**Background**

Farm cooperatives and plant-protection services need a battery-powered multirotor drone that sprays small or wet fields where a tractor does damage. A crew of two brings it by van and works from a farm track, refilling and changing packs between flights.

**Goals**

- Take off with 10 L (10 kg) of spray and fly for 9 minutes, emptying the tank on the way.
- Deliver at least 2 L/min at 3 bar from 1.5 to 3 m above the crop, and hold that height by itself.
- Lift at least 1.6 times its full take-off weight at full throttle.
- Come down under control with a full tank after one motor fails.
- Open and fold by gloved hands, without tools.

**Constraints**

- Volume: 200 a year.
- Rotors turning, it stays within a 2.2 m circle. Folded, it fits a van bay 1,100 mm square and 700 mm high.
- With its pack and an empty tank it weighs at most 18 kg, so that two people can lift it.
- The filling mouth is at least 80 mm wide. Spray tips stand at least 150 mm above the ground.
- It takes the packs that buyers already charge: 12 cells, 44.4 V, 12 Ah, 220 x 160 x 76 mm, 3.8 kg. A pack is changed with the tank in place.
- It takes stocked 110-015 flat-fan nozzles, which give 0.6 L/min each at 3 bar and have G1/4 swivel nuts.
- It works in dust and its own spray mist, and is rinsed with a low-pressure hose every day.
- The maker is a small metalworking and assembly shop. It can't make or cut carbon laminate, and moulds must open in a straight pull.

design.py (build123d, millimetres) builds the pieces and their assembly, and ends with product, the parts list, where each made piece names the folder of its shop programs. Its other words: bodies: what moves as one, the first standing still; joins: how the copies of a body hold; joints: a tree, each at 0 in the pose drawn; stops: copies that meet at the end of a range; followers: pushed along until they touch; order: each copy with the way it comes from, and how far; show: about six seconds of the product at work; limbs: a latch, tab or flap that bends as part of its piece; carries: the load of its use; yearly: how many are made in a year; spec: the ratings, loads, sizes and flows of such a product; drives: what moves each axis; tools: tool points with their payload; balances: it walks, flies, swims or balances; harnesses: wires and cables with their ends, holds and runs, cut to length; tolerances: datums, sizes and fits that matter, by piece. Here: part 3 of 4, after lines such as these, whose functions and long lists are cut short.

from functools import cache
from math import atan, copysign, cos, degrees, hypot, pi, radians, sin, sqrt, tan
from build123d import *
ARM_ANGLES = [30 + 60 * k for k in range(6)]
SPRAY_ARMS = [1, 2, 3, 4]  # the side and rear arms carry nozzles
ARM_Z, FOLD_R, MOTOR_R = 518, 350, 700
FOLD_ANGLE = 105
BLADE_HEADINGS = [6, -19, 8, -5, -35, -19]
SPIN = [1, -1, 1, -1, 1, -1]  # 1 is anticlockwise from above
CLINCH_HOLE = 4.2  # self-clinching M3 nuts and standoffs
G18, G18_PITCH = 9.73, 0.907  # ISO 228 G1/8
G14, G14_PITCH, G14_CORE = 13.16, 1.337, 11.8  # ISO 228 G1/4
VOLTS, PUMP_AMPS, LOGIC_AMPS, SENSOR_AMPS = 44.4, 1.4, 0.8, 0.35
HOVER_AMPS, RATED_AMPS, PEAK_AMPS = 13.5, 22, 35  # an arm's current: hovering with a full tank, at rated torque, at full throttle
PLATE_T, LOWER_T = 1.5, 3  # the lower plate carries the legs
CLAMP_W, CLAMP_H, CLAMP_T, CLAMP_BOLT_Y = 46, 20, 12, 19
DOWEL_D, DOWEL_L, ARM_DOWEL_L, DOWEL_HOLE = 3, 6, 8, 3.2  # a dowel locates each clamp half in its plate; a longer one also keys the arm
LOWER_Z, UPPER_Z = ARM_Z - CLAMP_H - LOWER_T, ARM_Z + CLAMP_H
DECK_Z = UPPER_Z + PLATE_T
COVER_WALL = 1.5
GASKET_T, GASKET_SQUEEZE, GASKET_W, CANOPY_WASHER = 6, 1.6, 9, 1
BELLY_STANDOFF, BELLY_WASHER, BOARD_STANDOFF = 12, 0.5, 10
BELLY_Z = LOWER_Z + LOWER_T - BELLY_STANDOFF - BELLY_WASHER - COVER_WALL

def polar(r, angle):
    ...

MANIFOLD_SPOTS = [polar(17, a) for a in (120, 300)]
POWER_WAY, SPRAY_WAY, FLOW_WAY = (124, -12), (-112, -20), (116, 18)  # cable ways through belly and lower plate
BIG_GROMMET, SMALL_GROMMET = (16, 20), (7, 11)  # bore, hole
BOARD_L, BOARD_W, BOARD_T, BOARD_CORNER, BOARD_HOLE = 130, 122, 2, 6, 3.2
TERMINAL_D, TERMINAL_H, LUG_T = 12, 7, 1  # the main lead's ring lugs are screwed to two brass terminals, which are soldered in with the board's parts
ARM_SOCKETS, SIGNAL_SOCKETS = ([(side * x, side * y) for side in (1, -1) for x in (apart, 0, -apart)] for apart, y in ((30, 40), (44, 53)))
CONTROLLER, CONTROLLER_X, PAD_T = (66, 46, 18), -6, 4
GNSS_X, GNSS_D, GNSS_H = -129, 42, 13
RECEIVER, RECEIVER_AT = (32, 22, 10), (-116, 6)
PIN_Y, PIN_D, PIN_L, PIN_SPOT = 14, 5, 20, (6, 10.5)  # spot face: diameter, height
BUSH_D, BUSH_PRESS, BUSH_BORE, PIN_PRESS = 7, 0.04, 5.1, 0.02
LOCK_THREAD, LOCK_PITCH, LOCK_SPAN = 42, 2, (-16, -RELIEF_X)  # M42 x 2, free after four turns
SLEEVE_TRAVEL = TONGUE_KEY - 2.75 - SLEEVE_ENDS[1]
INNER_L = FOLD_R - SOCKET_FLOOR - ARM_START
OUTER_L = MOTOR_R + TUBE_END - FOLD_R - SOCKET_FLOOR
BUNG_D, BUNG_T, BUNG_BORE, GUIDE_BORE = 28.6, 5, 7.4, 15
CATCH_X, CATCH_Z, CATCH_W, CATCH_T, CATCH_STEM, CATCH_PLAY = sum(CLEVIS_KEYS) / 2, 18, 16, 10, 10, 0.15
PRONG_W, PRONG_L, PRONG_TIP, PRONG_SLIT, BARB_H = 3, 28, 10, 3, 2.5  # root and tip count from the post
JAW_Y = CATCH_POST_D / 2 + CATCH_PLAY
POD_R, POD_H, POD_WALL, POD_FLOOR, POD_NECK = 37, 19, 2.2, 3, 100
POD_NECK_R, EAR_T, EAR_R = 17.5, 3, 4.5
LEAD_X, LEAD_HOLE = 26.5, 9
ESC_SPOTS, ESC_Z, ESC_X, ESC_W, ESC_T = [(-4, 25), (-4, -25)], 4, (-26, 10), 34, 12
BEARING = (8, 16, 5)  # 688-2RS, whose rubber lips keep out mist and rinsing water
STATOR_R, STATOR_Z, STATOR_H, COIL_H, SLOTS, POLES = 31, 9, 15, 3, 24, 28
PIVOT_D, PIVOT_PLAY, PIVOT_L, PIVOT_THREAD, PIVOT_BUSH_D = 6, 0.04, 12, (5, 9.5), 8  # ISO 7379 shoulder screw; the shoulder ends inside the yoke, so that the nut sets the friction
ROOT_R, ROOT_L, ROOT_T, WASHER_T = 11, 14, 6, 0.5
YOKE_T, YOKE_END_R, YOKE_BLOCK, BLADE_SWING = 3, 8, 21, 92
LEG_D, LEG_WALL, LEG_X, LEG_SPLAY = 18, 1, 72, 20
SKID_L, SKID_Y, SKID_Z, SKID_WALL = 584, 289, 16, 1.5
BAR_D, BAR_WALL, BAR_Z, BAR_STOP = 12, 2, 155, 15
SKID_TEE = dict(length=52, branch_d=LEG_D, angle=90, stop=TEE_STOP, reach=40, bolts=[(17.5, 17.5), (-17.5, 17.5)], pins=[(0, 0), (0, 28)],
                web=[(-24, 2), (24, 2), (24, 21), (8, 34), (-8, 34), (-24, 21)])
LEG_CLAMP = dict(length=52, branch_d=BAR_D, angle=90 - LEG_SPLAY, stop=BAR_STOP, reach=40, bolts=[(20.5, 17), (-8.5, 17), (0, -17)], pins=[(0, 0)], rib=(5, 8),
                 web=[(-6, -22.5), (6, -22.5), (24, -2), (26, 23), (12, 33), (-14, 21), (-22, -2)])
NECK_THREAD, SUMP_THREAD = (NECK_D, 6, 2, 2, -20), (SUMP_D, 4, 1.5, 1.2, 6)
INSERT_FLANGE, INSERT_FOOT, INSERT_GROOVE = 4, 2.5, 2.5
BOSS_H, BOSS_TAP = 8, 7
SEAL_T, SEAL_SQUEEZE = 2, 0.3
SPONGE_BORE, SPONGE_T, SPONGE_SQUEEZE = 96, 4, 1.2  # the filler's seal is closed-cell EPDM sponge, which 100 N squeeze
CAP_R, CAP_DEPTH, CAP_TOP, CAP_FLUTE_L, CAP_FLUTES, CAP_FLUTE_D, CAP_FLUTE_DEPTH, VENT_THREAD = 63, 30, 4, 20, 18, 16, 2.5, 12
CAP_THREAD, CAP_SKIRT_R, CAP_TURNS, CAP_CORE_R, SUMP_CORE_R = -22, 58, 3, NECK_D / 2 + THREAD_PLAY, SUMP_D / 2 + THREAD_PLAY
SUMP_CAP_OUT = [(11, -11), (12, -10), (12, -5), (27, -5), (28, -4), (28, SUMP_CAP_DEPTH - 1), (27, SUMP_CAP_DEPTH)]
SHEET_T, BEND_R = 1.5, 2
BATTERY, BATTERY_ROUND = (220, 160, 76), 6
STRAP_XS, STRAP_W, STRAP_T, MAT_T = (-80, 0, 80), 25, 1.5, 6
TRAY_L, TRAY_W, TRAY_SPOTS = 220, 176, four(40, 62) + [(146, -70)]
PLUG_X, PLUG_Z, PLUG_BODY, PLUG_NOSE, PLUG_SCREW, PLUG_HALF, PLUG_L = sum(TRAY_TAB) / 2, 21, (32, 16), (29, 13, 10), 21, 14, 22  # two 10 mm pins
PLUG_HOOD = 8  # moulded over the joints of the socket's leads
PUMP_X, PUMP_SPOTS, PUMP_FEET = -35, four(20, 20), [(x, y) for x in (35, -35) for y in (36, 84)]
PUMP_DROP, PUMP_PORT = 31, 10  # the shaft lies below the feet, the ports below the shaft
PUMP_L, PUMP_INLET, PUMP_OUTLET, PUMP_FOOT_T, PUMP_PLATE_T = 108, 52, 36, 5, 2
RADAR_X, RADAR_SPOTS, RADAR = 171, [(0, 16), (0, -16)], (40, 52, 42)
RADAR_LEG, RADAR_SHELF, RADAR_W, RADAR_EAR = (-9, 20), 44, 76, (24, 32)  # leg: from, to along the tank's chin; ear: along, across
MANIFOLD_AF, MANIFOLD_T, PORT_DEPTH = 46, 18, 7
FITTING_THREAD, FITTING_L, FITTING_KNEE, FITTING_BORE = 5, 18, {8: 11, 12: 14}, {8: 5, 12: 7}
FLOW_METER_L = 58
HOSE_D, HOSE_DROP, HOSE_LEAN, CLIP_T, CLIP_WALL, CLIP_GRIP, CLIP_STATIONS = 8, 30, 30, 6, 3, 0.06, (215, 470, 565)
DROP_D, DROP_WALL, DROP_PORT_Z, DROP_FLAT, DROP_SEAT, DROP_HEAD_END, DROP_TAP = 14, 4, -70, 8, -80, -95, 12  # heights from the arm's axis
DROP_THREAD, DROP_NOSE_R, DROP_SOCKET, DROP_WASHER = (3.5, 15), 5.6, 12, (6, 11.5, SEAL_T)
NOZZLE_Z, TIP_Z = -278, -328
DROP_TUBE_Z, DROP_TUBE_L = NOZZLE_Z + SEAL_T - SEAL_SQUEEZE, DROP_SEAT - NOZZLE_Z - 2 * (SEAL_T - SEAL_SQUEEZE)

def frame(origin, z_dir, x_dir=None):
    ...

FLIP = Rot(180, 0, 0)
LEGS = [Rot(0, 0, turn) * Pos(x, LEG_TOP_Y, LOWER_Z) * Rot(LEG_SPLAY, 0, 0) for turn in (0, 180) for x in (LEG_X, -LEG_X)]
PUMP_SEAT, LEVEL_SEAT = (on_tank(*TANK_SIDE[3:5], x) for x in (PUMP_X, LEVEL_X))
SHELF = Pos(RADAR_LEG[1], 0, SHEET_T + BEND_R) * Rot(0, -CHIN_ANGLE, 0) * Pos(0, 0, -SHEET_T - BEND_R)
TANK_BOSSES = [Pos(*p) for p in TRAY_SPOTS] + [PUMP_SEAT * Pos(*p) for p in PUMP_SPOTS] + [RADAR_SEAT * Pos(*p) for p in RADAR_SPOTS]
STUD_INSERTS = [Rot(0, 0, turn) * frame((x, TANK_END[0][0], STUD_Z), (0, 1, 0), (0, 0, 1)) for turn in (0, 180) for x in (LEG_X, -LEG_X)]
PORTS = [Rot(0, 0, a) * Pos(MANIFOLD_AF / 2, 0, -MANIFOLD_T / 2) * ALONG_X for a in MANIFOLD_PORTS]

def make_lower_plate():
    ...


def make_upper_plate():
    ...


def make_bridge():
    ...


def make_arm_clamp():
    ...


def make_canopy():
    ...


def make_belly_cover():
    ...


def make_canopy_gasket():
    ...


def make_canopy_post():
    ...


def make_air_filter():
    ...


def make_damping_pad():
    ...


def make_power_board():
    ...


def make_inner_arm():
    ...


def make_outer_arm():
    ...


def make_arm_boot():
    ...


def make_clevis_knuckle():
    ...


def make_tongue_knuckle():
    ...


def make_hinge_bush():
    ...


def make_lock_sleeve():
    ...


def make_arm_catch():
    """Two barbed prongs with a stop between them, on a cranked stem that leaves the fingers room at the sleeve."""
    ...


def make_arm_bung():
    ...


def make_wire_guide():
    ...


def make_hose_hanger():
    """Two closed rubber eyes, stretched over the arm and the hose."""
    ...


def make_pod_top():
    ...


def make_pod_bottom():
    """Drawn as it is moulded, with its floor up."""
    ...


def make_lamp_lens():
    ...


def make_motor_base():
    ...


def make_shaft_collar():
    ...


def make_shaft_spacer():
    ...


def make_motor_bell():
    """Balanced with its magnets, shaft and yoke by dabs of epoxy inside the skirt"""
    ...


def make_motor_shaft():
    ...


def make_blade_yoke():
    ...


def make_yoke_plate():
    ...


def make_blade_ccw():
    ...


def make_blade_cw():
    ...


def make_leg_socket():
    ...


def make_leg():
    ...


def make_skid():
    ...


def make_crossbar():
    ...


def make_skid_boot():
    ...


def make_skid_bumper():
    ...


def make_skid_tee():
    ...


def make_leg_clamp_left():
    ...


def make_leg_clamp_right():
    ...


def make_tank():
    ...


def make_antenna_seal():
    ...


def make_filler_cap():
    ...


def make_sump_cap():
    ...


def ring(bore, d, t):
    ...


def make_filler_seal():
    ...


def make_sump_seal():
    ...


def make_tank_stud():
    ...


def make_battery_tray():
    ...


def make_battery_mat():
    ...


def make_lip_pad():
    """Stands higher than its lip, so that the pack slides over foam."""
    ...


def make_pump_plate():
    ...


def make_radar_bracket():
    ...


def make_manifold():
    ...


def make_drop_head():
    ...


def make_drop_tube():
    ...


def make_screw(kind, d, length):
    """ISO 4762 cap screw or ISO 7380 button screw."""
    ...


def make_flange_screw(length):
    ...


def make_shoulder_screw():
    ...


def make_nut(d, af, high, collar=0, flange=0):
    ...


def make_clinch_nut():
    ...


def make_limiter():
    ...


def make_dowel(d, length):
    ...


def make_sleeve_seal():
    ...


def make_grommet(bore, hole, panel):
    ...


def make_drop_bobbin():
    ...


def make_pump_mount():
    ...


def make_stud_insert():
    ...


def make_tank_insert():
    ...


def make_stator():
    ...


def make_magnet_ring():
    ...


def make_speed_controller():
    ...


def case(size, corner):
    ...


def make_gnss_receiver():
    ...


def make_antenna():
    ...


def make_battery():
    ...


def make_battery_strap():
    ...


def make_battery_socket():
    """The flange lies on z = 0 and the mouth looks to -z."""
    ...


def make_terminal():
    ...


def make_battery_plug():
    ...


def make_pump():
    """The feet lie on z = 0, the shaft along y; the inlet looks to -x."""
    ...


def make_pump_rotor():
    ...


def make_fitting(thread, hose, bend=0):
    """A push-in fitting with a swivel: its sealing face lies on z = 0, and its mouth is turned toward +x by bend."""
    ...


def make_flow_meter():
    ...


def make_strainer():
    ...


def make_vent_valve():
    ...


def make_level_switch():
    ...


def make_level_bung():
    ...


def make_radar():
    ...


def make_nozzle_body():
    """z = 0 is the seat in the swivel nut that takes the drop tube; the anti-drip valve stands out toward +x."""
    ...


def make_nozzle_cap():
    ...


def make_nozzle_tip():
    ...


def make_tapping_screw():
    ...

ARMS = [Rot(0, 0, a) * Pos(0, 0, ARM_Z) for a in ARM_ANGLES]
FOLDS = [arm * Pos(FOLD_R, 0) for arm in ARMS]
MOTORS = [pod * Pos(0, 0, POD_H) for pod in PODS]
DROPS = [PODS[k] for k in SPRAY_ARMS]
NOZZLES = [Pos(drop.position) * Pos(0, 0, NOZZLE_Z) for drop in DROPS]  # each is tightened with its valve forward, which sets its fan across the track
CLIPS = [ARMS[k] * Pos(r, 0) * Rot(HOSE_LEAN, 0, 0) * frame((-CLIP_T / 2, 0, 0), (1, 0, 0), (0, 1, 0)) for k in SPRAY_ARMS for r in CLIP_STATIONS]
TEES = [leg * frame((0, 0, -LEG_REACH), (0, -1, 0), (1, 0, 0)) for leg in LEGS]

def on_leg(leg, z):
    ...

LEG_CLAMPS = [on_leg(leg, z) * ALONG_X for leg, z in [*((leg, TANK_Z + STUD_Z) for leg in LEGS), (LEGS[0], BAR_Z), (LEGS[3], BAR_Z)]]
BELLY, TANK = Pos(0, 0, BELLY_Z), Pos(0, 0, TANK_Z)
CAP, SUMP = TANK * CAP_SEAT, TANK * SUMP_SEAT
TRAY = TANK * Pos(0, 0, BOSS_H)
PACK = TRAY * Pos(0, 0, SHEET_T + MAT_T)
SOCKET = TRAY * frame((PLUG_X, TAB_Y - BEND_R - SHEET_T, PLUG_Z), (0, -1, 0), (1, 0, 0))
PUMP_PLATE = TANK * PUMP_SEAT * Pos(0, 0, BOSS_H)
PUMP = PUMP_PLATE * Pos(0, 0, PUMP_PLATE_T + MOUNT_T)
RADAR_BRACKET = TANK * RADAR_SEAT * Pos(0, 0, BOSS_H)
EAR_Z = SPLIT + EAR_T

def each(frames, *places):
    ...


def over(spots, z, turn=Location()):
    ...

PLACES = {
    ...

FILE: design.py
    "Gear nut": each(TEES, *over(SKID_TEE["bolts"], EAR_Z)) + each(LEG_CLAMPS, *over(LEG_CLAMP["bolts"], -EAR_Z, FLIP)),
    "Crossbar": [frame((LEG_X, 0, BAR_Z), (0, 1, 0))],
    "Tank": [TANK],
    "Tank insert": each([TANK], *TANK_BOSSES),
    "Tank screw": [TANK * p * Pos(0, 0, BOSS_H + t) for p, t in zip(TANK_BOSSES, len(TRAY_SPOTS) * [SHEET_T] + 4 * [PUMP_PLATE_T] + 2 * [SHEET_T])],
    "Stud insert": each([TANK], *STUD_INSERTS),
    "Tank stud": [TANK * p * Pos(0, 0, INSERT_FLANGE) for p in STUD_INSERTS],
    "Filler cap": [CAP],
    "Filler seal": [CAP * Pos(0, 0, -SPONGE_T)],
    "Vent valve": [CAP * Pos(0, 0, CAP_TOP)],
    "Vent nut": [CAP * FLIP],
    "Sump cap": [SUMP],
    "Sump seal": [SUMP],
    "Strainer": [SUMP],
    "Sump elbow": [SUMP * Pos(0, 0, SUMP_CAP_OUT[0][1]) * FLIP],
    "Level switch": [TANK * LEVEL_SEAT],
    "Level bung": [TANK * LEVEL_SEAT],
    "Pump plate": [PUMP_PLATE],
    "Pump mount": each([PUMP_PLATE], *over(PUMP_FEET, PUMP_PLATE_T)),
    "Pump": [PUMP],
    "Pump rotor": [PUMP * frame((0, 0, PUMP_DROP), (0, 1, 0), (1, 0, 0))],
    "Pump screw": each([PUMP], *over(PUMP_FEET, PUMP_FOOT_T)),
    "Pump elbow": [PUMP * frame((PUMP_OUTLET, 0, PUMP_DROP + PUMP_PORT), (1, 0, 0), (0, -1, 0))],
    "Radar bracket": [RADAR_BRACKET],
    "Radar": [RADAR_BRACKET * SHELF * Pos(RADAR_EAR[0], 0, SHEET_T)],
    "Radar screw": each([RADAR_BRACKET * SHELF], *over([(RADAR_EAR[0], k * RADAR_EAR[1]) for k in (1, -1)], SHEET_T + EAR_T)),
    "Battery tray": [TRAY],
    "Battery mat": [TRAY * Pos(0, 0, SHEET_T)],
    "Lip pad": each([TRAY], *(frame((k * BATTERY[0] / 2, 0, SHEET_T + BEND_R), (k, 0, 0), (0, k, 0)) for k in (1, -1))),
    "Battery": [PACK],
    "Battery strap": each([TRAY], *(Pos(x, 0) for x in STRAP_XS)),
    "Battery socket": [SOCKET],
    "Socket screw": each([SOCKET], *over([(PLUG_SCREW, 0), (-PLUG_SCREW, 0)], -SHEET_T, FLIP)),
    "Battery plug": [SOCKET * Pos(0, 0, -PLUG_HALF)],
    "Manifold": [BELLY],
    "Manifold screw": over(MANIFOLD_SPOTS, BELLY_Z - MANIFOLD_T, FLIP),
    "Flow meter": [BELLY * PORTS[0]],
    "Manifold fitting": each([BELLY], *PORTS[1:]),
    "Hose hanger": CLIPS,
    "Drop head": DROPS,
    "Drop bobbin": each(DROPS, Pos(0, 0, -POD_H)),
    "Drop nut": each(DROPS, Pos(0, 0, POD_FLOOR - POD_H)),
    "Drop fitting": each(DROPS, frame((-DROP_FLAT, 0, DROP_PORT_Z), (-1, 0, 0), (0, 0, 1))),
    "Drop washer": each(DROPS, Pos(0, 0, DROP_SEAT - SEAL_T), Pos(0, 0, NOZZLE_Z)),
    "Drop tube": each(DROPS, Pos(0, 0, DROP_TUBE_Z)),
    "Nozzle body": NOZZLES,
    "Nozzle cap": NOZZLES,
    "Nozzle tip": NOZZLES,
}


def placed(name, piece):
    return [place * piece for place in PLACES[name]]


if __name__ == "__main__":
    assembly = Compound(children=[
        *placed("Lower plate", make_lower_plate()),  # Lower plate
        *placed("Upper plate", make_upper_plate()),  # Upper plate
        *placed("Arm clamp", make_arm_clamp()),  # Arm clamp
        *placed("Clamp dowel", make_dowel(DOWEL_D, DOWEL_L)),  # Clamp dowel
        *placed("Arm dowel", make_dowel(DOWEL_D, ARM_DOWEL_L)),  # Arm dowel
        *placed("Clamp bolt", make_screw("ISO4762", 3, 50)),  # Clamp bolt
        *placed("Clinch nut", make_clinch_nut()),  # Clinch nut
        *placed("Pillar", make_nut(3, 5.5, 2 * CLAMP_H)),  # Pillar
        *placed("Pillar screw", make_screw("ISO7380", 3, 8)),  # Pillar screw
        *placed("Belly standoff", ring(3, CLINCH_HOLE, BELLY_STANDOFF)),  # Belly standoff
        *placed("Belly washer", ring(3.2, 7, BELLY_WASHER)),  # Belly washer
        *placed("Belly cover", make_belly_cover()),  # Belly cover
        *placed("Belly screw", make_screw("ISO7380", 3, 8)),  # Belly screw
        *placed("Air filter", make_air_filter()),  # Air filter
        *placed("Power grommet", make_grommet(*BIG_GROMMET, COVER_WALL)),  # Power grommet
        *placed("Cable grommet", make_grommet(*SMALL_GROMMET, COVER_WALL)),  # Cable grommet
        *placed("Plate grommet", make_grommet(*BIG_GROMMET, LOWER_T)),  # Plate grommet
        *placed("Board standoff", ring(3, CLINCH_HOLE, BOARD_STANDOFF)),  # Board standoff
        *placed("Power board", make_power_board()),  # Power board
        *placed("Board screw", make_screw("ISO7380", 3, 8)),  # Board screw
        *placed("Power terminal", make_terminal()),  # Power terminal
        *placed("Terminal screw", make_screw("ISO7380", 5, 8)),  # Terminal screw
        *placed("Bridge", make_bridge()),  # Bridge
        *placed("Bridge screw", make_screw("ISO7380", 3, 6)),  # Bridge screw
        *placed("Damping pad", make_damping_pad()),  # Damping pad
        *placed("Flight controller", case(CONTROLLER, 5)),  # Flight controller
        *placed("GNSS receiver", make_gnss_receiver()),  # GNSS receiver
        *placed("Radio receiver", case(RECEIVER, 2)),  # Radio receiver
        *placed("Antenna seal", make_antenna_seal()),  # Antenna seal
        *placed("Antenna", make_antenna()),  # Antenna
        *placed("Antenna nut", make_nut(6, 10, 3.2)),  # Antenna nut
        *placed("Canopy post", make_canopy_post()),  # Canopy post
        *placed("Post screw", make_screw("ISO7380", 3, 8)),  # Post screw
        *placed("Canopy washer", ring(3, 8, CANOPY_WASHER)),  # Canopy washer
        *placed("Canopy gasket", make_canopy_gasket()),  # Canopy gasket
        *placed("Canopy", make_canopy()),  # Canopy
        *placed("Inner arm", make_inner_arm()),  # Inner arm
        *placed("Arm bung", make_arm_bung()),  # Arm bung
        *placed("Wire guide", make_wire_guide()),  # Wire guide
        *placed("Arm boot", make_arm_boot()),  # Arm boot
        *placed("Clevis knuckle", make_clevis_knuckle()),  # Clevis knuckle
        *placed("Arm catch", make_arm_catch()),  # Arm catch
        *placed("Clevis screw", make_screw("ISO7380", 3, 14)),  # Clevis screw
        *placed("Sleeve seal", make_sleeve_seal()),  # Sleeve seal
        *placed("Hinge pin", make_dowel(PIN_D, PIN_L)),  # Hinge pin
        *placed("Tongue knuckle", make_tongue_knuckle()),  # Tongue knuckle
        *placed("Hinge bush", make_hinge_bush()),  # Hinge bush
        *placed("Tongue screw", make_screw("ISO4762", 3, 4)),  # Tongue screw
        *placed("Lock sleeve", make_lock_sleeve()),  # Lock sleeve
        *placed("Outer arm", make_outer_arm()),  # Outer arm
        *placed("Pod top", make_pod_top()),  # Pod top
        *placed("Pod bottom", make_pod_bottom()),  # Pod bottom
        *placed("Pod bolt", make_flange_screw(12)),  # Pod bolt
        *placed("Pod nut", make_nut(3, 5.5, 3, 1.2, 8)),  # Pod nut
        *placed("Green lens", make_lamp_lens()),  # Green lens
        *placed("Red lens", make_lamp_lens()),  # Red lens
        *placed("Speed controller", make_speed_controller()),  # Speed controller
        *placed("Controller screw", make_tapping_screw()),  # Controller screw
        *placed("Motor base", make_motor_base()),  # Motor base
        *placed("Compression limiter", make_limiter()),  # Compression limiter
        *placed("Motor screw", make_screw("ISO7380", 3, 10)),  # Motor screw
        *placed("Stator", make_stator()),  # Stator
        *placed("Bearing outer ring", ring(11, *BEARING[1:])),  # Bearing outer ring
        *placed("Bearing inner ring", ring(BEARING[0], 10.6, BEARING[2])),  # Bearing inner ring
        *placed("Motor bell", make_motor_bell()),  # Motor bell
        *placed("Magnet ring", make_magnet_ring()),  # Magnet ring
        *placed("Motor shaft", make_motor_shaft()),  # Motor shaft
        *placed("Shaft spacer", make_shaft_spacer()),  # Shaft spacer
        *placed("Shaft collar", make_shaft_collar()),  # Shaft collar
        *placed("Shaft washer", ring(4.3, 10, 1)),  # Shaft washer
        *placed("Shaft screw", make_screw("ISO7380", 4, 8)),  # Shaft screw
        *placed("Blade yoke", make_blade_yoke()),  # Blade yoke
        *placed("Yoke plate", make_yoke_plate()),  # Yoke plate
        *placed("Yoke screw", make_screw("ISO4762", 3, 20)),  # Yoke screw
        *placed("Blade CCW", make_blade_ccw()),  # Blade CCW
        *placed("Blade CW", make_blade_cw()),  # Blade CW
        *placed("Blade bush", ring(PIVOT_D, PIVOT_BUSH_D + BUSH_PRESS, ROOT_T)),  # Blade bush
        *placed("Blade washer", ring(PIVOT_D + 0.2, 2 * YOKE_END_R, WASHER_T)),  # Blade washer
        *placed("Blade bolt", make_shoulder_screw()),  # Blade bolt
        *placed("Blade nut", make_nut(5, 8, 4.7, 1.5)),  # Blade nut
        *placed("Leg socket", make_leg_socket()),  # Leg socket
        *placed("Leg socket screw", make_screw("ISO7380", 4, 10)),  # Leg socket screw
        *placed("Leg", make_leg()),  # Leg
        *placed("Leg bolt", make_screw("ISO4762", 3, 30)),  # Leg bolt
        *placed("Leg nut", make_nut(3, 5.5, 2.4, 1.6)),  # Leg nut
        *placed("Skid", make_skid()),  # Skid
        *placed("Skid bumper", make_skid_bumper()),  # Skid bumper
        *placed("Skid boot", make_skid_boot()),  # Skid boot
        *placed("Skid tee", make_skid_tee()),  # Skid tee
        *placed("Skid bolt", make_screw("ISO4762", 3, 30)),  # Skid bolt
        *placed("Skid nut", make_nut(3, 5.5, 2.4, 1.6)),  # Skid nut
        *placed("Leg clamp left", make_leg_clamp_left()),  # Leg clamp left
        *placed("Leg clamp right", make_leg_clamp_right()),  # Leg clamp right
        *placed("Gear bolt", make_screw("ISO4762", 3, 12)),  # Gear bolt
        *placed("Gear nut", make_nut(3, 5.5, 2.4, 1.6)),  # Gear nut
        *placed("Crossbar", make_crossbar()),  # Crossbar
        *placed("Tank", make_tank()),  # Tank
        *placed("Tank insert", make_tank_insert()),  # Tank insert
        *placed("Tank screw", make_screw("ISO7380", 4, 8)),  # Tank screw
        *placed("Stud insert", make_stud_insert()),  # Stud insert
        *placed("Tank stud", make_tank_stud()),  # Tank stud
        *placed("Filler cap", make_filler_cap()),  # Filler cap
        *placed("Filler seal", make_filler_seal()),  # Filler seal
        *placed("Vent valve", make_vent_valve()),  # Vent valve
        *placed("Vent nut", make_nut(VENT_THREAD, 17, 4)),  # Vent nut
        *placed("Sump cap", make_sump_cap()),  # Sump cap
        *placed("Sump seal", make_sump_seal()),  # Sump seal
        *placed("Strainer", make_strainer()),  # Strainer
        *placed("Sump elbow", make_fitting(G14, 12, 90)),  # Sump elbow
        *placed("Level switch", make_level_switch()),  # Level switch
        *placed("Level bung", make_level_bung()),  # Level bung
        *placed("Pump plate", make_pump_plate()),  # Pump plate
        *placed("Pump mount", make_pump_mount()),  # Pump mount
        *placed("Pump", make_pump()),  # Pump
        *placed("Pump rotor", make_pump_rotor()),  # Pump rotor
        *placed("Pump screw", make_screw("ISO4762", 3, 8)),  # Pump screw
        *placed("Pump elbow", make_fitting(G18, HOSE_D, 90)),  # Pump elbow
        *placed("Radar bracket", make_radar_bracket()),  # Radar bracket
        *placed("Radar", make_radar()),  # Radar
        *placed("Radar screw", make_screw("ISO7380", 3, 6)),  # Radar screw
        *placed("Battery tray", make_battery_tray()),  # Battery tray
        *placed("Battery mat", make_battery_mat()),  # Battery mat
        *placed("Lip pad", make_lip_pad()),  # Lip pad
        *placed("Battery", make_battery()),  # Battery
        *placed("Battery strap", make_battery_strap()),  # Battery strap
        *placed("Battery socket", make_battery_socket()),  # Battery socket
        *placed("Socket screw", make_screw("ISO7380", 3, 6)),  # Socket screw
        *placed("Battery plug", make_battery_plug()),  # Battery plug
        *placed("Manifold", make_manifold()),  # Manifold
        *placed("Manifold screw", make_screw("ISO4762", 3, 25)),  # Manifold screw
        *placed("Flow meter", make_flow_meter()),  # Flow meter
        *placed("Manifold fitting", make_fitting(G18, HOSE_D)),  # Manifold fitting
        *placed("Hose hanger", make_hose_hanger()),  # Hose hanger
        *placed("Drop head", make_drop_head()),  # Drop head
        *placed("Drop bobbin", make_drop_bobbin()),  # Drop bobbin
        *placed("Drop nut", make_nut(6, 10, 5.2, 1.8)),  # Drop nut
        *placed("Drop fitting", make_fitting(G18, HOSE_D, 45)),  # Drop fitting
        *placed("Drop washer", ring(*DROP_WASHER)),  # Drop washer
        *placed("Drop tube", make_drop_tube()),  # Drop tube
        *placed("Nozzle body", make_nozzle_body()),  # Nozzle body
        *placed("Nozzle cap", make_nozzle_cap()),  # Nozzle cap
        *placed("Nozzle tip", make_nozzle_tip()),  # Nozzle tip
    ])


# ================================================================ the product
AL6061, AL7075, AL5052 = "aluminium 6061-T6", "aluminium 7075-T6", "aluminium 5052-H32"
NYLON, ACETAL, EPDM = "PA6-GF30", "acetal (POM)", "rubber EPDM"
ANODISED, BLACK, RUBBER, PALE, YELLOW = "#202024 anodised", "#26262a plastic", "black rubber", "#e4e4dc plastic", "#e8b820 plastic"
MILKY = "#eef0f2 plastic"
MOTOR = "frameless brushless motor 62 x 15 with resin-sealed windings, 170 rpm/V, 44.4 V 1800 W"
RATED_TORQUE, PEAK_TORQUE, TORQUE_PER_AMP, TOP_RPM = 1.45, 2.2, 0.056, 6400
PUMP_UNIT = "brushless diaphragm pump with motor and driver, 44.4 V 60 W, 5 L/min"
PLUG_AMPS = 180
MAIN_PLUG = f"anti-spark connector with 10 mm pins and moulded-on leads, {PLUG_AMPS} A, 300 A peak"
LEVEL_UNIT = "float level sensor with rubber bung"

NOZZLE = "flat-fan spray nozzle 110-015 with anti-drip valve, bayonet cap and G1/4 swivel nut"
ARM_NUMBERS = range(len(ARMS))


def made(name, material, finish, **more):
    return {name: {"folder": name.lower().replace(" ", "_"), "material": material, "finish": finish, **more}}


def bought(name, finish="stainless steel", grams=None, material=None, **more):
    return {key: value for key, value in dict(bought=name, finish=finish, grams=grams, material=material, **more).items() if value}


def thread(male, d, pitch, start, end):
    start, end = (list(p) if isinstance(p, tuple) else [0, 0, p] for p in (start, end))
    return {"male": male, "d": d, "pitch": pitch, "from": start, "to": end}


G18_MALE = [thread(True, G18, G18_PITCH, 0, -FITTING_THREAD)]


def point(place, x=0, y=0, z=0):
    return [round(v, 4) for v in (place * Pos(x, y, z)).position]


def way(place, x=0, y=0, z=0):
    return [round(v, 6) for v in (place * Pos(x, y, z)).position - place.position]


def copies(name, first=0, last=None):
    return [f"{name}-{k + 1}" for k in range(len(PLACES[name]))][first:last]


def share(k, *names, among=len(ARMS)):
    """The copies of these pieces that belong to arm k (or to the k-th of any like sets)."""
    return [c for name in names for c in copies(name, k * len(PLACES[name]) // among, (k + 1) * len(PLACES[name]) // among)]


def place_of(copy):
    name, _, number = copy.rpartition("-")
    return PLACES[name][int(number) - 1]


def blades(k):
    return share(k // 2, "Blade CCW" if SPIN[k] > 0 else "Blade CW", among=3)


def lens(k):
    return [(copies("Green lens", 0, 2) + copies("Red lens") + copies("Green lens", 2))[k]]


def clamp_halves(k):
    """The two lower, then the two upper clamp halves of arm k, each after its dowel."""
    short = share(k, "Clamp dowel")
    return list(zip(short[:2] + share(k, "Arm dowel") + short[2:], share(k, "Arm clamp")))


def sprayer(k, *names):
    return share(SPRAY_ARMS.index(k), *names, among=len(SPRAY_ARMS)) if k in SPRAY_ARMS else []


def joined(pieces, hosts, how):
    """Joins like sets of copies, each to its own host."""
    pieces, hosts = (copies(c) if isinstance(c, str) else c for c in (pieces, hosts))
    return [[c, hosts[k * len(hosts) // len(pieces)], how] for k, c in enumerate(pieces)]


BODIES = {"frame": [], "cap": ["Filler cap-1", "Filler seal-1", "Vent valve-1", "Vent nut-1"], "pump rotor": ["Pump rotor-1"]}
for k in ARM_NUMBERS:
    BODIES[f"arm {k + 1}"] = (share(k, "Tongue knuckle", "Hinge bush", "Tongue screw", "Outer arm", "Pod top", "Pod bottom", "Pod bolt", "Pod nut", "Speed controller", "Controller screw", "Motor base", "Compression limiter", "Motor screw", "Stator", "Bearing outer ring")
                              + lens(k) + share(k, "Arm bung", "Wire guide")[1::2] + sprayer(k, "Drop head", "Drop bobbin", "Drop nut", "Drop fitting", "Drop washer", "Drop tube", "Nozzle body", "Nozzle cap", "Nozzle tip") + sprayer(k, "Hose hanger")[1:])
    BODIES[f"sleeve {k + 1}"] = share(k, "Lock sleeve")
    BODIES[f"rotor {k + 1}"] = share(k, "Motor bell", "Magnet ring", "Motor shaft", "Shaft spacer", "Shaft collar", "Bearing inner ring", "Shaft washer", "Shaft screw", "Blade yoke", "Yoke plate", "Yoke screw", "Blade washer", "Blade bolt", "Blade nut")
    BODIES |= {f"blade {k + 1}{side}": pair for side, *pair in zip("ab", blades(k), share(k, "Blade bush"))}

TUBES = [c for k in ARM_NUMBERS for c in share(k, "Inner arm", "Outer arm")]
# Arm clamps, pods, skid tees and leg clamps are pairs of halves that their bolts draw tight on the tubes.
JOINS = [
    *joined(copies("Clinch nut", 0, 24) + copies("Belly standoff") + copies("Board standoff"), "Lower plate", "press"),
    *joined(copies("Clinch nut", 24, 28), "Upper plate", "press"), *joined(copies("Clinch nut", 28, 32), "Pump plate", "press"), *joined(copies("Clinch nut", 32), "Radar bracket", "press"),
    *joined("Air filter", "Belly cover", "glue"), *joined("Canopy gasket", "Upper plate", "glue"), *joined("Damping pad", "Bridge", "glue"), *joined("Flight controller", "Damping pad", "glue"),
    *joined("GNSS receiver", "Upper plate", "glue"), *joined("Radio receiver", "Lower plate", "glue"), *joined("Power terminal", "Power board", "solder"),
    *joined("Belly cover", "Upper plate", "glue"), *joined("Arm boot", "Inner arm", "press"), *([*pair, "press"] for k in ARM_NUMBERS for pair in clamp_halves(k)),
    *joined("Arm bung", TUBES, "press"), *joined("Wire guide", TUBES, "press"), *joined("Blade bush", [c for k in ARM_NUMBERS for c in blades(k)], "press"),
    *joined("Clevis knuckle", "Inner arm", "glue"), *joined("Tongue knuckle", "Outer arm", "glue"), *joined("Hinge pin", "Clevis knuckle", "press"), *joined("Hinge bush", "Tongue knuckle", "press"),
    *joined([c for k in ARM_NUMBERS for c in lens(k)], "Pod bottom", "glue"),
    *joined("Stator", "Motor base", "glue"), *joined("Magnet ring", "Motor bell", "glue"), *joined("Motor shaft", "Motor bell", "press"),
    *joined("Bearing outer ring", "Motor base", "glue"), *joined("Shaft screw", "Motor shaft", "glue"),
    *joined("Leg", "Leg socket", "glue"), *joined("Skid boot", "Skid", "press"), *joined("Skid bumper", "Skid", "press"),
    *joined("Stud insert", "Tank", "overmould"), *joined("Tank insert", "Tank", "weld"), *joined("Level bung", "Tank", "press"), *joined("Strainer", "Sump seal", "press"),
    *joined("Sump seal", "Sump cap", "press"), *joined("Filler seal", "Filler cap", "press"), *joined(copies("Battery mat") + copies("Lip pad"), "Battery tray", "glue"),
    *joined("Battery strap", "Battery", "tie"), *joined("Battery strap", "Battery tray", "tie"),
    *joined("Hose hanger", [c for k in SPRAY_ARMS for c in share(k, "Inner arm", "Outer arm", "Outer arm")], "press"),
]


def stowed(k, turns=0):
    """Rotor k across its arm, with both blades laid back along the arm."""
    return {f"rotor {k + 1}": (ARM_ANGLES[k] + 90 - BLADE_HEADINGS[k]) % 360 + 360 * turns * SPIN[k], f"blade {k + 1}a": 90, f"blade {k + 1}b": -90}


def catch_of(k):
    return share((k + 1) % len(ARMS), "Arm catch")[0]


def prongs(k):
    return [{"name": f"prong {k + 1}{name}", "of": catch_of(k), "box": [[-PRONG_L, min(edges), -1], [PRONG_TIP + 1, max(edges), CATCH_T + 1]],
             "at": point(place_of(catch_of(k)), -PRONG_L, side * (JAW_Y + PRONG_W / 2), CATCH_T / 2), "axis": [0, 0, side], "range": [0, 4.6]}
            for name, side in (("a", 1), ("b", -1)) for edges in [(side * (JAW_Y - (PRONG_SLIT + BARB_H) / 2), side * (JAW_Y + PRONG_W + 1))]]


def arm_joints(k):
    """The sleeve locks an arm open, and the next arm's catch holds it folded."""
    n, up = k + 1, [0, 0, 1]
    return [
        {"name": f"fold {n}", "type": "hinge", "on": "frame", "moves": f"arm {n}", "at": point(FOLDS[k], y=PIN_Y), "axis": up, "range": [0, FOLD_ANGLE],
         "after": {f"lock {n}.slide": SLEEVE_TRAVEL, **stowed(k), **stowed(n % len(ARMS))}, "holds_by": share(k, "Lock sleeve", "Clevis knuckle")},
        {"name": f"lock {n}", "type": "turn-slide", "on": f"arm {n}", "moves": f"sleeve {n}", "at": point(FOLDS[k]), "axis": way(FOLDS[k], x=1), "range": [0, SLEEVE_TRAVEL]},
        {"name": f"rotor {n}", "type": "hinge", "on": f"arm {n}", "moves": f"rotor {n}", "at": point(MOTORS[k], z=STATOR_Z), "axis": up},
        *({"name": f"blade {n}{side}", "type": "hinge", "on": f"rotor {n}", "moves": f"blade {n}{side}", "at": point(place_of(c)), "axis": up, "range": [-BLADE_SWING, BLADE_SWING], "holds_by": [washer, c]}
          for side, c, washer in zip("ab", blades(k), share(k, "Blade washer")[1::2])),
    ]


JOINTS = [*(j for k in ARM_NUMBERS for j in arm_joints(k)),
          {"name": "pump", "type": "hinge", "on": "frame", "moves": "pump rotor", "at": point(PUMP, y=PUMP_L / 2, z=PUMP_DROP), "axis": [0, 1, 0]},
          {"name": "cap", "type": "screw", "on": "frame", "moves": "cap", "at": point(CAP), "axis": [0, 0, 1], "pitch": NECK_THREAD[1], "range": [0, 360 * CAP_TURNS], "comes_out": True}]


# ---------------------------------------------------------------- order of assembly
ABOVE, BELOW = [0, 0, 1], [0, 0, -1]


def put(what, side=None, travel=40, **more):
    return [{"put": copies(what) if isinstance(what, str) else what, **({"from": side, "travel": travel} if side else {}), **more}]


def fit(what, travel=40, sense=1):
    """Each copy comes along its own z; those that share a direction share a step."""
    sides = {}
    for c in copies(what) if isinstance(what, str) else what:
        sides.setdefault(tuple(v + 0.0 for v in way(place_of(c), z=sense)), []).append(c)
    return [step for side, some in sides.items() for step in put(some, list(side), travel)]


def group(name, steps, side, travel, **more):
    return [{"group": name, "steps": steps}] + put([f"@{name}"], side, travel, **more)


def clamp_steps(dowel, half, side):
    return group(f"dowelled {half}", put([half]) + put([dowel], side, 10), ABOVE, 60)


def inner_arm_steps(k):
    out, of = way(ARMS[k], x=1), lambda name: share(k, name)
    steps = (put(of("Inner arm")) + fit(of("Wire guide")[:1]) + put(of("Clevis knuckle"), out) + fit(of("Sleeve seal")) + fit(of("Arm catch")) + fit(of("Clevis screw"))
             + fit(sprayer(k, "Hose hanger")[:1], INNER_L, -1))
    return fit(of("Arm boot"), 20) + group(f"inner arm {k + 1}", steps, out, 90) + fit(of("Arm bung")[:1], 8, -1)


def arm_steps(k):
    out, of = way(ARMS[k], x=1), lambda *names: share(k, *names)
    rings = list(zip(of("Bearing outer ring"), of("Bearing inner ring")))
    bell = put(of("Motor bell")) + put(of("Magnet ring"), BELOW) + put(of("Motor shaft"), ABOVE) + put(of("Shaft collar"), BELOW)
    power = (put(of("Motor base")) + put(list(rings[0]), BELOW) + put(of("Shaft spacer"), ABOVE) + put(list(rings[1]), ABOVE) + put(of("Stator"), ABOVE) + group(f"bell {k + 1}", bell, ABOVE, 40)
             + put(of("Shaft washer"), BELOW) + fit(of("Shaft screw")) + put(of("Pod top"), BELOW) + put(of("Compression limiter"), BELOW) + fit(of("Motor screw")) + put(of("Speed controller"), BELOW) + fit(of("Controller screw")))
    under = put(of("Pod bottom")) + put(lens(k), ABOVE)
    if k in SPRAY_ARMS:
        under += (put(sprayer(k, "Drop bobbin"), BELOW) + put(sprayer(k, "Drop head"), BELOW) + fit(sprayer(k, "Drop nut")) + fit(sprayer(k, "Drop fitting"))
                  + put(sprayer(k, "Drop washer")[:1], BELOW) + put(sprayer(k, "Drop tube"), BELOW) + put(sprayer(k, "Drop washer")[1:], BELOW) + put(sprayer(k, "Nozzle body", "Nozzle tip", "Nozzle cap"), BELOW))
    tube = put(of("Outer arm")) + fit(of("Wire guide")[1:], 20, -1) + fit(of("Arm bung")[1:]) + put(of("Tongue knuckle"), way(ARMS[k], x=-1), 60) + put(of("Hinge bush"), ABOVE)
    hangers = [step for c in sprayer(k, "Hose hanger")[1:] for step in fit([c], OUTER_L)]
    return (group(f"outer arm {k + 1}", tube, out, 30) + put(of("Hinge pin"), ABOVE) + put(of("Lock sleeve"), out, OUTER_L + 50) + fit(of("Tongue screw")) + hangers + group(f"power unit {k + 1}", power, ABOVE, 50)
            + group(f"pod bottom {k + 1}", under, BELOW, 40) + fit(of("Pod bolt"), 60) + fit(of("Pod nut"), 20))


def skid_steps(k):
    return group(f"skid {k + 1}", put([f"Skid-{k + 1}"]) + fit(share(k, "Skid bumper", among=2), SKID_L / 2), way(TEES[2 * k], z=-1), 40)


def propeller_steps(k):
    of = lambda name: share(k, name)
    steps = (put(of("Blade yoke")) + put(of("Blade washer")[::2], ABOVE) + put(blades(k), ABOVE) + put(of("Blade bush"), ABOVE) + put(of("Blade washer")[1::2], ABOVE) + put(of("Yoke plate"), ABOVE)
             + fit(of("Blade bolt")) + fit(of("Blade nut")))
    return group(f"propeller {k + 1}", steps, ABOVE, 30) + fit(of("Yoke screw"))


HUB_STEPS = (put("Lower plate") + fit(copies("Clinch nut", 0, 24)) + put("Board standoff", BELOW) + put("Belly standoff", ABOVE) + put("Pillar", ABOVE) + fit(copies("Pillar screw", 0, 4))
             + put("Plate grommet", ABOVE)
             + put("Belly washer", BELOW) + group("belly", put("Belly cover") + put("Air filter", BELOW) + put(copies("Power grommet") + copies("Cable grommet"), ABOVE, 60), BELOW, 80) + fit("Belly screw")
             + fit("Antenna seal") + fit("Antenna") + fit("Antenna nut", 12)
             + group("manifold", put("Manifold") + fit("Flow meter") + fit("Manifold fitting"), BELOW, 30) + fit("Manifold screw"))
GEAR_STEPS = (fit("Leg socket", 60, -1) + fit("Leg socket screw", 60) + fit("Leg", 40, -1) + fit(copies("Leg bolt", 0, 4)) + fit(copies("Leg nut", 0, 4), 15)
              + fit(copies("Skid tee")[::2]) + skid_steps(0) + skid_steps(1) + fit(copies("Skid tee")[1::2])
              + fit(copies("Gear bolt", 0, 8)) + fit(copies("Gear nut", 0, 8), 15) + fit("Skid bolt") + fit("Skid nut", 8) + fit("Skid boot", 100))
FRAME_STEPS = (group("board", put("Power board") + fit("Power terminal"), ABOVE, 60) + fit("Radio receiver", 60) + fit("Board screw")
               + [s for k in ARM_NUMBERS for pair in clamp_halves(k)[:2] for s in clamp_steps(*pair, BELOW)]
               + [s for k in ARM_NUMBERS for s in inner_arm_steps(k)]
               + [s for k in ARM_NUMBERS for pair in clamp_halves(k)[2:] for s in clamp_steps(*pair, ABOVE)]
               + group("deck", put("Upper plate") + fit(copies("Clinch nut", 24, 28)) + put(copies("Canopy post") + ["Canopy gasket-1"], ABOVE) + fit(copies("Post screw", 0, 4)), ABOVE, 30)
               + fit("Clamp bolt", 70) + fit(copies("Pillar screw", 4)))
SUMP_STEPS = put("Sump cap") + put("Sump seal", ABOVE) + put("Strainer", ABOVE) + fit("Sump elbow")
# The studs' inserts come first, as the tank is moulded over them.
TANK_STEPS = (put("Stud insert") + put("Tank", ABOVE, 200) + fit("Tank insert") + fit("Tank stud") + fit(["Level switch-1", "Level bung-1"], 60) + group("sump", SUMP_STEPS, BELOW, 50, lead=SUMP_THREAD[1], at=point(SUMP))
              + group("tray", put("Battery tray") + put("Battery mat", ABOVE) + put("Lip pad", ABOVE) + fit("Battery socket") + fit("Socket screw"), ABOVE, 30)
              + group("pump plate", put("Pump plate") + fit(copies("Clinch nut", 28, 32)), way(PUMP_PLATE, z=1), 40)
              + group("radar bracket", put("Radar bracket") + fit(copies("Clinch nut", 32)), way(RADAR_BRACKET, z=1), 40)
              + fit("Tank screw") + fit("Pump mount") + put(["Pump-1", "Pump rotor-1"], way(PUMP, z=1)) + fit("Pump screw", 70) + fit("Pump elbow") + fit("Radar") + fit("Radar screw", 50))
ORDER = (HUB_STEPS + GEAR_STEPS + FRAME_STEPS + group("tank", TANK_STEPS, [-1, 0, 0], 420) + fit(copies("Leg clamp left", 0, 5) + ["Leg clamp right-6"]) + put("Crossbar", [-1, 0, 0], 15)
         + fit(copies("Leg clamp right", 0, 5) + ["Leg clamp left-6"]) + fit(copies("Gear bolt", 8)) + fit(copies("Gear nut", 8), 15) + fit(copies("Leg bolt", 4)) + fit(copies("Leg nut", 4), 15)
         + [s for k in ARM_NUMBERS for s in arm_steps(k)]
         + fit("Terminal screw") + put("Bridge", ABOVE) + fit("Bridge screw") + put(["Damping pad-1", "GNSS receiver-1"], ABOVE) + put("Flight controller", ABOVE) + put("Canopy", ABOVE, 80) + fit("Canopy washer") + fit(copies("Post screw", 4))
         + [s for k in ARM_NUMBERS for s in propeller_steps(k)]
         + group("cap", put("Filler cap") + put("Filler seal", BELOW) + fit("Vent valve") + fit("Vent nut"), ABOVE, 40, lead=NECK_THREAD[1], at=point(CAP))
         + [{"put": ["Battery-1"], "path": [[0, 0, 15], [320, 0, 0]]}, {"put": copies("Battery strap"), "in_place": "threaded"}] + fit("Battery plug", 20, -1))

# ---------------------------------------------------------------- wires and hoses
# VBAT, 44.4 V, 83 A in hover with a full tank and 212 A for the seconds of full throttle: pack with its protection, anti-spark plug (which is the main switch),
#   AWG6, ring lugs, power board; then an XT60 and AWG14 to each speed controller, which drives its motor over three AWG14 leads and takes its throttle
#   from the flight controller (M1 to M6).
# VPUMP, 44.4 V, 1.4 A: from VBAT through a 3 A fuse to the driver in the pump, which the flight controller sets (PUMP).
# +5V, 0.8 A: from a fused step-down converter to the flight controller alone, on which GNSS and radio hang; it never leaves the hub.
# +5V_AUX, 0.35 A: from a second converter with its own fuse to radar and flow meter.
# Radar (CAN), flow meter (FLOW), level switch (LEVEL) and the pack's voltage (VSENSE) reach the flight controller over the board.
# The M8 and M5 plugs follow IEC 61076-2-104 and -105: supply on pin 1, ground on 3, signal on 4; the radar has CAN on 2 and 4, the level switch closes 1 to 4.
FORE, AFT, LEFT = [1, 0, 0], [-1, 0, 0], [0, 1, 0]
PACK_AMPS = round(len(ARMS) * HOVER_AMPS + PUMP_AMPS + 0.5)
CONTROL_NETS = ["+5V", *(f"M{k + 1}" for k in ARM_NUMBERS), "PUMP", "FLOW", "LEVEL", "CANH", "CANL", "VSENSE", "GND"]
SPRAY_BUNDLE, HOSE_MOUNT_R = 6, 125
LEAD_BUNDLE, LEAD_MOUNT = 15, (118, -88)  # the mount keeps the main lead above the pack's way out
LUG_TURNS = {"plus": 22, "minus": 0}


def end_on(copy, by, at, out, row=None, **more):
    """A harness end, given in the frame of its copy."""
    place = place_of(copy)
    return {"on": copy, "by": by, "at": point(place, *at), "out": way(place, *out), **({"row": way(place, *row)} if row else {}), **more}


def on_board(ref, **more):
    return {"board": "Power board-1", "ref": ref, **more}


def leg_tie(k, z, side, d):
    place = on_leg(LEGS[k], z)
    return {"tie": f"Leg-{k + 1}", "at": point(place, *polar((LEG_D + d) / 2, side)), "along": way(place, z=1)}


def through(spot):
    """Down through the grommets of lower plate and belly."""
    return [[*spot, LOWER_Z + LOWER_T + 3.5], [*spot, BELLY_Z - 4]]


def mouth(copy, hose=HOSE_D, bend=0):
    out = Vector(0, 0, 1).rotate(Axis.Y, bend)
    return end_on(copy, "fitting", out * FITTING_L + (0, 0, FITTING_KNEE[hose]), out)


def hose(name, after, a, b, holds, via, d=HOSE_D, bore=6):
    return {"name": name, "after": after, "ends": {"a": a, "b": b}, "holds": holds, "runs": [["a", *via, "b"]], "cables": [{"kind": f"white PU hose {d}x{bore}", "d": d, "from": "a", "to": "b"}]}


def arm_harness(k):
    """Held in the bungs at both ends of the arm; the slack for the fold lies in the tubes."""
    n, arm, (x, y) = k + 1, ARMS[k], ARM_SOCKETS[k]
    holds = {name: {"by": c, "at": point(place_of(c), z=BUNG_T / 2), "along": way(arm, x=1)} for name, c in zip(("root", "tip"), share(k, "Arm bung"))}
    root, plug = holds["root"]["at"], dict(fitted_in_place=True, keyed="arm number on a sleeve")
    return {"name": f"Arm {n}", "after": f"@power unit {n}",
            "ends": {"power": on_board(f"J{10 + n}", **plug), "signal": on_board(f"J{20 + n}", **plug),
                     "esc": end_on(f"Speed controller-{n}", "lead", (ESC_X[0], 0, -ESC_T / 2), AFT, LEFT, pitch=4)},
            "holds": holds,
            "runs": [["power", 95, [0.7 * x + 0.3 * root[0], 0.7 * y + 0.3 * root[1], DECK_Z + 12], "root"], {"via": ["signal", 60, "root"], "cover": "twisted"},
                     {"via": ["root", 585, point(arm, FOLD_R - 30), point(arm, FOLD_R + 30), "tip"], "cover": "braid"}, ["tip", 21, "esc"]],
            "wires": [["GND", "power.1", "esc.1", "AWG14 silicone black", RATED_AMPS], ["VBAT", "power.2", "esc.4", "AWG14 silicone red", RATED_AMPS],
                      [f"M{n}", "signal.1", "esc.3", "AWG26 silicone white", 0.01], ["GND", "signal.2", "esc.2", "AWG26 silicone black", 0.01]]}


def phase_leads(k):
    n, phases = k + 1, {"U": "blue", "V": "yellow", "W": "orange"}
    pins = {p: point(place_of(f"Stator-{n}") * Pos(LEAD_X, 0, -COIL_H), *polar(2.2, 120 * i)) for i, p in enumerate(phases)}
    return {"name": f"Motor {n}", "after": f"Speed controller-{n}",
            "ends": {"motor": end_on(f"Stator-{n}", "lead", (LEAD_X, 0, -COIL_H), BELOW, LEFT, pins=pins), "esc": end_on(f"Speed controller-{n}", "solder", (ESC_X[1], 0, -ESC_T / 2), FORE, LEFT, pitch=4)},
            "runs": [["motor", 36, "esc"]],
            "wires": [[p, f"motor.{p}", f"esc.{i + 1}", f"AWG14 silicone {colour}", round(RATED_TORQUE / TORQUE_PER_AMP)] for i, (p, colour) in enumerate(phases.items())]}


def nozzle_hose(k):
    clips, i = sprayer(k, "Hose hanger"), SPRAY_ARMS.index(k) + 1
    holds = {f"clip {j + 1}": {"by": c, "at": point(place_of(c), 0, -HOSE_DROP, CLIP_T / 2), "along": way(ARMS[k], x=1)} for j, c in enumerate(clips)}
    holds["belly"] = {"by": "tape", "on": "Belly cover-1", "at": [*polar(HOSE_MOUNT_R, ARM_ANGLES[k]), BELLY_Z - HOSE_D / 2], "along": way(ARMS[k], x=1)}
    return hose(f"Nozzle hose {i}", share(k, "Pod nut")[-1], mouth(f"Manifold fitting-{i}"), mouth(f"Drop fitting-{i}", bend=45), holds, [74, "belly", 96, "clip 1", 280, "clip 2", 96, "clip 3", 120])


def power_pair(plus, minus, to):
    return [["VBAT", plus, f"{to}.1", "AWG6 silicone red", PACK_AMPS], ["GND", minus, f"{to}.2", "AWG6 silicone black", PACK_AMPS]]


def controller_lead(name, pins, y, unit, via):
    return {"name": name, "after": "Flight controller-1", "ends": {"fc": end_on("Flight controller-1", f"JST GH {len(pins)}", (-CONTROLLER[0] / 2, y, CONTROLLER[2] / 2), AFT, LEFT), "unit": unit},
            "runs": [{"via": ["fc", *via, "unit"], "cover": "twisted"}], "wires": straight_through(pins, "fc", "unit", 0.1)}


def straight_through(nets, a, b, amps):
    colours = {"+5V": "red", "+5V_AUX": "red", "GND": "black"}
    return [[net, f"{a}.{i + 1}", f"{b}.{i + 1}", f"AWG28 silicone {colours.get(net, 'white')}", amps if net in colours else 0.01] for i, net in enumerate(nets)]


def bar_tie(y):
    return {"tie": "Crossbar-1", "at": [LEG_X, y, BAR_Z - (BAR_D + SPRAY_BUNDLE) / 2], "along": LEFT}


HARNESSES = [
    *map(arm_harness, ARM_NUMBERS), *map(phase_leads, ARM_NUMBERS), *map(nozzle_hose, SPRAY_ARMS),
    {"name": "Battery lead", "after": "Battery plug-1",
     "ends": {"pack": end_on("Battery-1", "lead", (BATTERY[0] / 2, 0, 56), FORE, LEFT, pitch=8),
              "plug": end_on("Battery socket-1", "heavy-duty 2", (0, 0, -PLUG_HALF - PLUG_L), BELOW, FORE, drawn="Battery plug-1", amps=PLUG_AMPS)},
     "runs": [["pack", 115, "plug"]], "wires": power_pair("pack.1", "pack.2", "plug")},
    {"name": "Hub lead", "after": "Leg nut-10",
     "ends": {**{pole: end_on(c, "ring M5", (0, 0, TERMINAL_H), (*polar(1, turn), 0), ABOVE) for (pole, turn), c in zip(LUG_TURNS.items(), copies("Power terminal"))},
              "socket": end_on("Battery socket-1", "mould", (0, 0, PLUG_HALF + PLUG_HOOD), ABOVE, FORE, pitch=11)},
     "holds": {"fork": {"at": [95, -20, 521], "along": [0.95, 0.3, 0]}, "relief": {"by": "glue", "on": "Plate grommet-1", "at": [*POWER_WAY, LOWER_Z + LOWER_T / 2], "along": BELOW},
               "mount": {"by": "tape", "on": "Belly cover-1", "at": [*LEAD_MOUNT, BELLY_Z - LEAD_BUNDLE / 2], "along": [0.2, -1, 0]}},
     "runs": [["plus", 36, "fork"], ["minus", 33, "fork"], {"via": ["fork", 45, "relief", 106, through(POWER_WAY)[1], [120, -45, 462], "mount", 177, [148, -155, 422], "socket"], "cover": "braid"}],
     "wires": power_pair("plus.1", "minus.1", "socket")},
    {"name": "Control lead", "after": "Flight controller-1",
     "ends": {"board": on_board("J2"), "fc": end_on("Flight controller-1", f"JST GH {len(CONTROL_NETS)}", (CONTROLLER[0] / 2, 0, CONTROLLER[2] / 2), FORE, LEFT)},
     "runs": [["board", 62, "fc"]], "wires": straight_through(CONTROL_NETS, "board", "fc", LOGIC_AMPS)},
    controller_lead("GNSS lead", ["+5V", "TX", "RX", "SCL", "SDA", "GND"], -10, end_on("GNSS receiver-1", "lead", (GNSS_D / 2, 0, 7), FORE, LEFT, pitch=1.25), [76]),
    controller_lead("Radio lead", ["+5V", "SBUS", "TELEMETRY", "GND"], 10, end_on("Radio receiver-1", "lead", (RECEIVER[0] / 2, 3, 6), FORE, LEFT, pitch=1.25), [90, [-80, 10, 530]]),
    {"name": "Antenna pigtail", "after": "Radio receiver-1",
     "ends": {"whip": end_on("Antenna-1", "lead", (0, 0, -8), BELOW), "radio": end_on("Radio receiver-1", "U.FL", (-6, 4, RECEIVER[2]), ABOVE, exit=LEFT)},
     "runs": [["whip", 48, "radio"]], "cables": [{"kind": "coax", "d": 1.13, "from": "whip", "to": "radio"}]},
    {"name": "Flow meter lead", "after": "Board screw-4",
     "ends": {"board": on_board("J4", fitted_in_place=True), "meter": end_on("Flow meter-1", "lead", (-4, 16, FLOW_METER_L / 2), LEFT, ABOVE, pitch=1.25)},
     "holds": {"mount": {"by": "tape", "on": "Belly cover-1", "at": [84, 4, BELLY_Z - 1.5], "along": FORE}},
     "runs": [{"via": ["board", 150, [80, 26, 528], *through(FLOW_WAY), [106, 12, 470], "mount", 38, "meter"], "cover": "sleeve"}], "wires": straight_through(["+5V_AUX", "FLOW", "GND"], "board", "meter", 0.02)},
    {"name": "Sprayer harness", "after": "Leg nut-10",
     "ends": {"board": on_board("J3", fitted_in_place=True), "pump": end_on("Pump-1", "M8 3", (27, PUMP_L - 12, PUMP_DROP), FORE, LEFT),
              "radar": end_on("Radar-1", "M8 4", (0, RADAR[1] / 2, 28), LEFT, FORE), "level": end_on("Level switch-1", "M5 3", (0, 0, 12), ABOVE, FORE, exit=[0, -1, 0])},
     "holds": {"relief": {"by": "glue", "on": "Cable grommet-1", "at": [*SPRAY_WAY, BELLY_Z], "along": BELOW},
               "hip": leg_tie(2, 405, 0, SPRAY_BUNDLE), "thigh": leg_tie(2, 350, 0, SPRAY_BUNDLE), "knee": leg_tie(2, 250, -60, SPRAY_BUNDLE),
               "bar": bar_tie(-115), "fork": bar_tie(-75), "plate": {"tie": "Pump plate-1", "at": point(PUMP_PLATE, 0, 97.5, PUMP_PLATE_T / 2), "along": way(PUMP, x=1)}},
     "runs": [{"via": via, "cover": "sleeve"} for via in (["board", 104, [-80, -12, 534], through(SPRAY_WAY)[0], "relief", 165, [-120, -70, 456], "hip", 60, "thigh", 115, "knee", 215, "bar", 41, "fork"],
                                                         ["fork", 75, "pump"], ["fork", 175, "radar"], ["fork", 135, "plate", 155, "level"])],
     "wires": [["VPUMP", "board.1", "pump.1", "AWG22 silicone red", PUMP_AMPS], ["GND", "board.6", "pump.3", "AWG22 silicone black", PUMP_AMPS],
               *([net, f"board.{pin}", to, f"AWG26 silicone {colour}", amps] for net, pin, to, colour, amps in (
                   ("PUMP", 2, "pump.4", "white", 0.01), ("+5V_AUX", 3, "radar.1", "red", 0.3), ("GND", 8, "radar.3", "black", 0.3),
                   ("LEVEL", 5, "level.1", "blue", 0.01), ("GND", 10, "level.4", "black", 0.01)))],
     "cables": [{"kind": "2x0.14 silicone twisted pair", "d": 2.2, "from": "board", "to": "radar", "cores": [["CANH", "4", "2", "yellow", 0.05], ["CANL", "9", "4", "green", 0.05]]}]},
    hose("Suction hose", "Pump elbow-1", mouth("Sump elbow-1", 12, 90), end_on("Pump-1", "fitting", (-PUMP_INLET, 0, PUMP_DROP + PUMP_PORT), AFT), {}, [77], 12, 9),
    hose("Pressure hose", "Leg nut-10", mouth("Pump elbow-1", bend=90), end_on("Flow meter-1", "fitting", (0, 0, FLOW_METER_L), ABOVE),
         {"knee": leg_tie(0, 245, 0, HOSE_D), "thigh": leg_tie(0, 360, 0, HOSE_D), "hip": leg_tie(0, 410, 0, HOSE_D)}, [300, [70, 150, 118], "knee", 127, "thigh", 54, "hip", 160, [112, 92, 466]]),
]

SHOW_TURNS = 6


def all_arms(joint, value, part=""):
    return {f"{joint} {k + 1}{part}": value for k in ARM_NUMBERS}


STOWED = {name: value for k in ARM_NUMBERS for name, value in stowed(k, SHOW_TURNS).items()}
BLADES_BACK = {name: value for name, value in STOWED.items() if name.startswith("blade")}
SHOW = [{"move": {**{name: value for name, value in STOWED.items() if name.startswith("rotor")}, "pump": 360 * SHOW_TURNS}, "seconds": 3, "steady": True},
        {"move": {**BLADES_BACK, **all_arms("lock", SLEEVE_TRAVEL, ".slide")}, "seconds": 0.8},
        {"move": all_arms("fold", FOLD_ANGLE), "seconds": 1.3},
        {"move": all_arms("fold", 0), "seconds": 1.1},
        {"move": {**dict.fromkeys(BLADES_BACK, 0), **all_arms("lock", 0, ".slide")}, "seconds": 0.6}]

TANK_BAR, SPRAY_BAR = 0.03, 3  # the tank is vented and bears only its own head of liquid

product = {
    "name": "Six-rotor crop sprayer, 10 L",
    "yearly": 200,
    "pieces": {
        **made("Lower plate", AL6061, ANODISED),
        **made("Upper plate", AL6061, ANODISED),
        **made("Arm clamp", AL6061, ANODISED),
        **made("Belly cover", "ASA", BLACK),
        **made("Air filter", "foam", "dark grey foam"),
        **made("Power board", "FR4", "green"),
        **made("Bridge", AL6061, ANODISED),
        **made("Damping pad", "foam", "black foam"),
        **made("Antenna seal", EPDM, RUBBER),
        **made("Canopy post", AL6061, "#a01828 anodised"),
        **made("Canopy gasket", "foam", "black foam"),
        **made("Canopy", "ASA", "#b0303a plastic"),
        **made("Inner arm", AL6061, ANODISED),
        **made("Arm bung", EPDM, RUBBER),
        **made("Wire guide", EPDM, RUBBER),
        **made("Arm boot", EPDM, RUBBER),
        **made("Clevis knuckle", AL6061, ANODISED, threads=[thread(True, LOCK_THREAD, LOCK_PITCH, (LOCK_SPAN[1], 0, 0), (LOCK_SPAN[0], 0, 0))]),
        **made("Arm catch", ACETAL, BLACK),
        **made("Tongue knuckle", AL6061, ANODISED),
        **made("Hinge bush", ACETAL, "white plastic"),
        **made("Lock sleeve", AL6061, ANODISED, threads=[thread(False, LOCK_THREAD, LOCK_PITCH, *LOCK_SPAN)]),
        **made("Outer arm", AL6061, ANODISED),
        **made("Pod top", NYLON, BLACK),
        **made("Pod bottom", NYLON, BLACK),
        **made("Green lens", "acrylic", "#22c070 plastic", folder="lamp_lens"),
        **made("Red lens", "acrylic", "#e83a30 plastic", folder="lamp_lens"),
        **made("Motor base", AL6061, ANODISED),
        **made("Motor bell", AL6061, ANODISED),
        **made("Motor shaft", "stainless steel 303", "stainless steel"),
        **made("Shaft spacer", AL6061, "aluminium"),
        **made("Shaft collar", AL6061, "aluminium"),
        **made("Blade yoke", AL7075, ANODISED),
        **made("Yoke plate", AL7075, ANODISED),
        **made("Leg socket", AL6061, ANODISED),
        **made("Leg", AL7075, ANODISED),
        **made("Skid", AL7075, ANODISED),
        **made("Skid bumper", EPDM, RUBBER),
        **made("Skid boot", EPDM, RUBBER),
        **made("Skid tee", NYLON, BLACK),
        **made("Leg clamp left", NYLON, BLACK),
        **made("Leg clamp right", NYLON, BLACK),
        **made("Crossbar", AL6061, ANODISED),
        **made("Tank", "HDPE", MILKY),
        **made("Tank stud", AL6061, ANODISED),
        **made("Filler cap", "HDPE", BLACK),
        **made("Filler seal", "foam", "black foam"),
        **made("Sump cap", ACETAL, BLACK),
        **made("Sump seal", EPDM, RUBBER),
        **made("Pump plate", AL6061, ANODISED),
        **made("Radar bracket", AL5052, ANODISED),
        **made("Battery tray", AL5052, ANODISED),
        **made("Battery mat", "foam", "black foam"),
        **made("Lip pad", "foam", "black foam"),
        **made("Manifold", ACETAL, BLACK),
        **made("Hose hanger", EPDM, RUBBER),
        **made("Drop head", ACETAL, BLACK, threads=[thread(False, G14, G14_PITCH, DROP_HEAD_END, DROP_HEAD_END + DROP_SOCKET)]),
        **made("Drop tube", ACETAL, BLACK, threads=[thread(True, G14, G14_PITCH, *DROP_THREAD), thread(True, G14, G14_PITCH, *(DROP_TUBE_L - z for z in DROP_THREAD))]),
        "Clamp bolt": bought("ISO4762 M3x50"),
        "Clamp dowel": bought(f"ISO2338 {DOWEL_D}x{DOWEL_L}"),
        "Arm dowel": bought(f"ISO2338 {DOWEL_D}x{ARM_DOWEL_L}"),
        "Clinch nut": bought("CLINCH M3"),
        "Pillar": bought("hexagon spacer M3 x 40", "#a01828 anodised", 2, "aluminium", threads=[thread(False, 3, 0.5, 0, 2 * CLAMP_H)]),
        "Pillar screw": bought("ISO7380 M3x8"),
        "Belly standoff": bought(f"STANDOFF M3x{BELLY_STANDOFF}"),
        "Belly washer": bought("ISO7089 M3"),
        "Belly screw": bought("ISO7380 M3x8"),
        "Power grommet": bought("EPDM grommet {} x {}".format(*BIG_GROMMET), RUBBER, 1.5, "rubber"),
        "Cable grommet": bought("EPDM grommet {} x {}".format(*SMALL_GROMMET), RUBBER, 0.7, "rubber"),
        "Plate grommet": bought("EPDM grommet {} x {} for a {} mm panel".format(*BIG_GROMMET, LOWER_T), RUBBER, 1.7, "rubber"),
        "Board standoff": bought(f"STANDOFF M3x{BOARD_STANDOFF}"),
        "Board screw": bought("ISO7380 M3x8"),
        "Power terminal": bought("solder-in screw terminal M5, 180 A", "tin", 6, "brass C360", threads=[thread(False, 5, 0.8, TERMINAL_H, -BOARD_T)]),
        "Terminal screw": bought("ISO7380 M5x8"),
        "Bridge screw": bought("ISO7380 M3x6"),
        "Flight controller": bought("crop-spraying flight controller with IMU and barometer, 5 V 3 W", "dark grey plastic", 65),
        "GNSS receiver": bought("GNSS receiver with compass, 5 V 0.5 W", BLACK, 25),
        "Radio receiver": bought("radio receiver 2.4 GHz, 5 V 0.5 W", BLACK, 10),
        "Antenna": bought("bulkhead whip antenna 2.4 GHz with pigtail", BLACK, 12, threads=[thread(True, 6, 1, 0, -8)]),
        "Antenna nut": bought("ISO4035 M6"),
        "Post screw": bought("ISO7380 M3x8"),
        "Canopy washer": bought("EPDM sealing washer 3 x 8 x 1", RUBBER, 0.1, EPDM),
        "Clevis screw": bought("ISO7380 M3x14"),
        "Sleeve seal": bought("ORING 39x2", RUBBER),
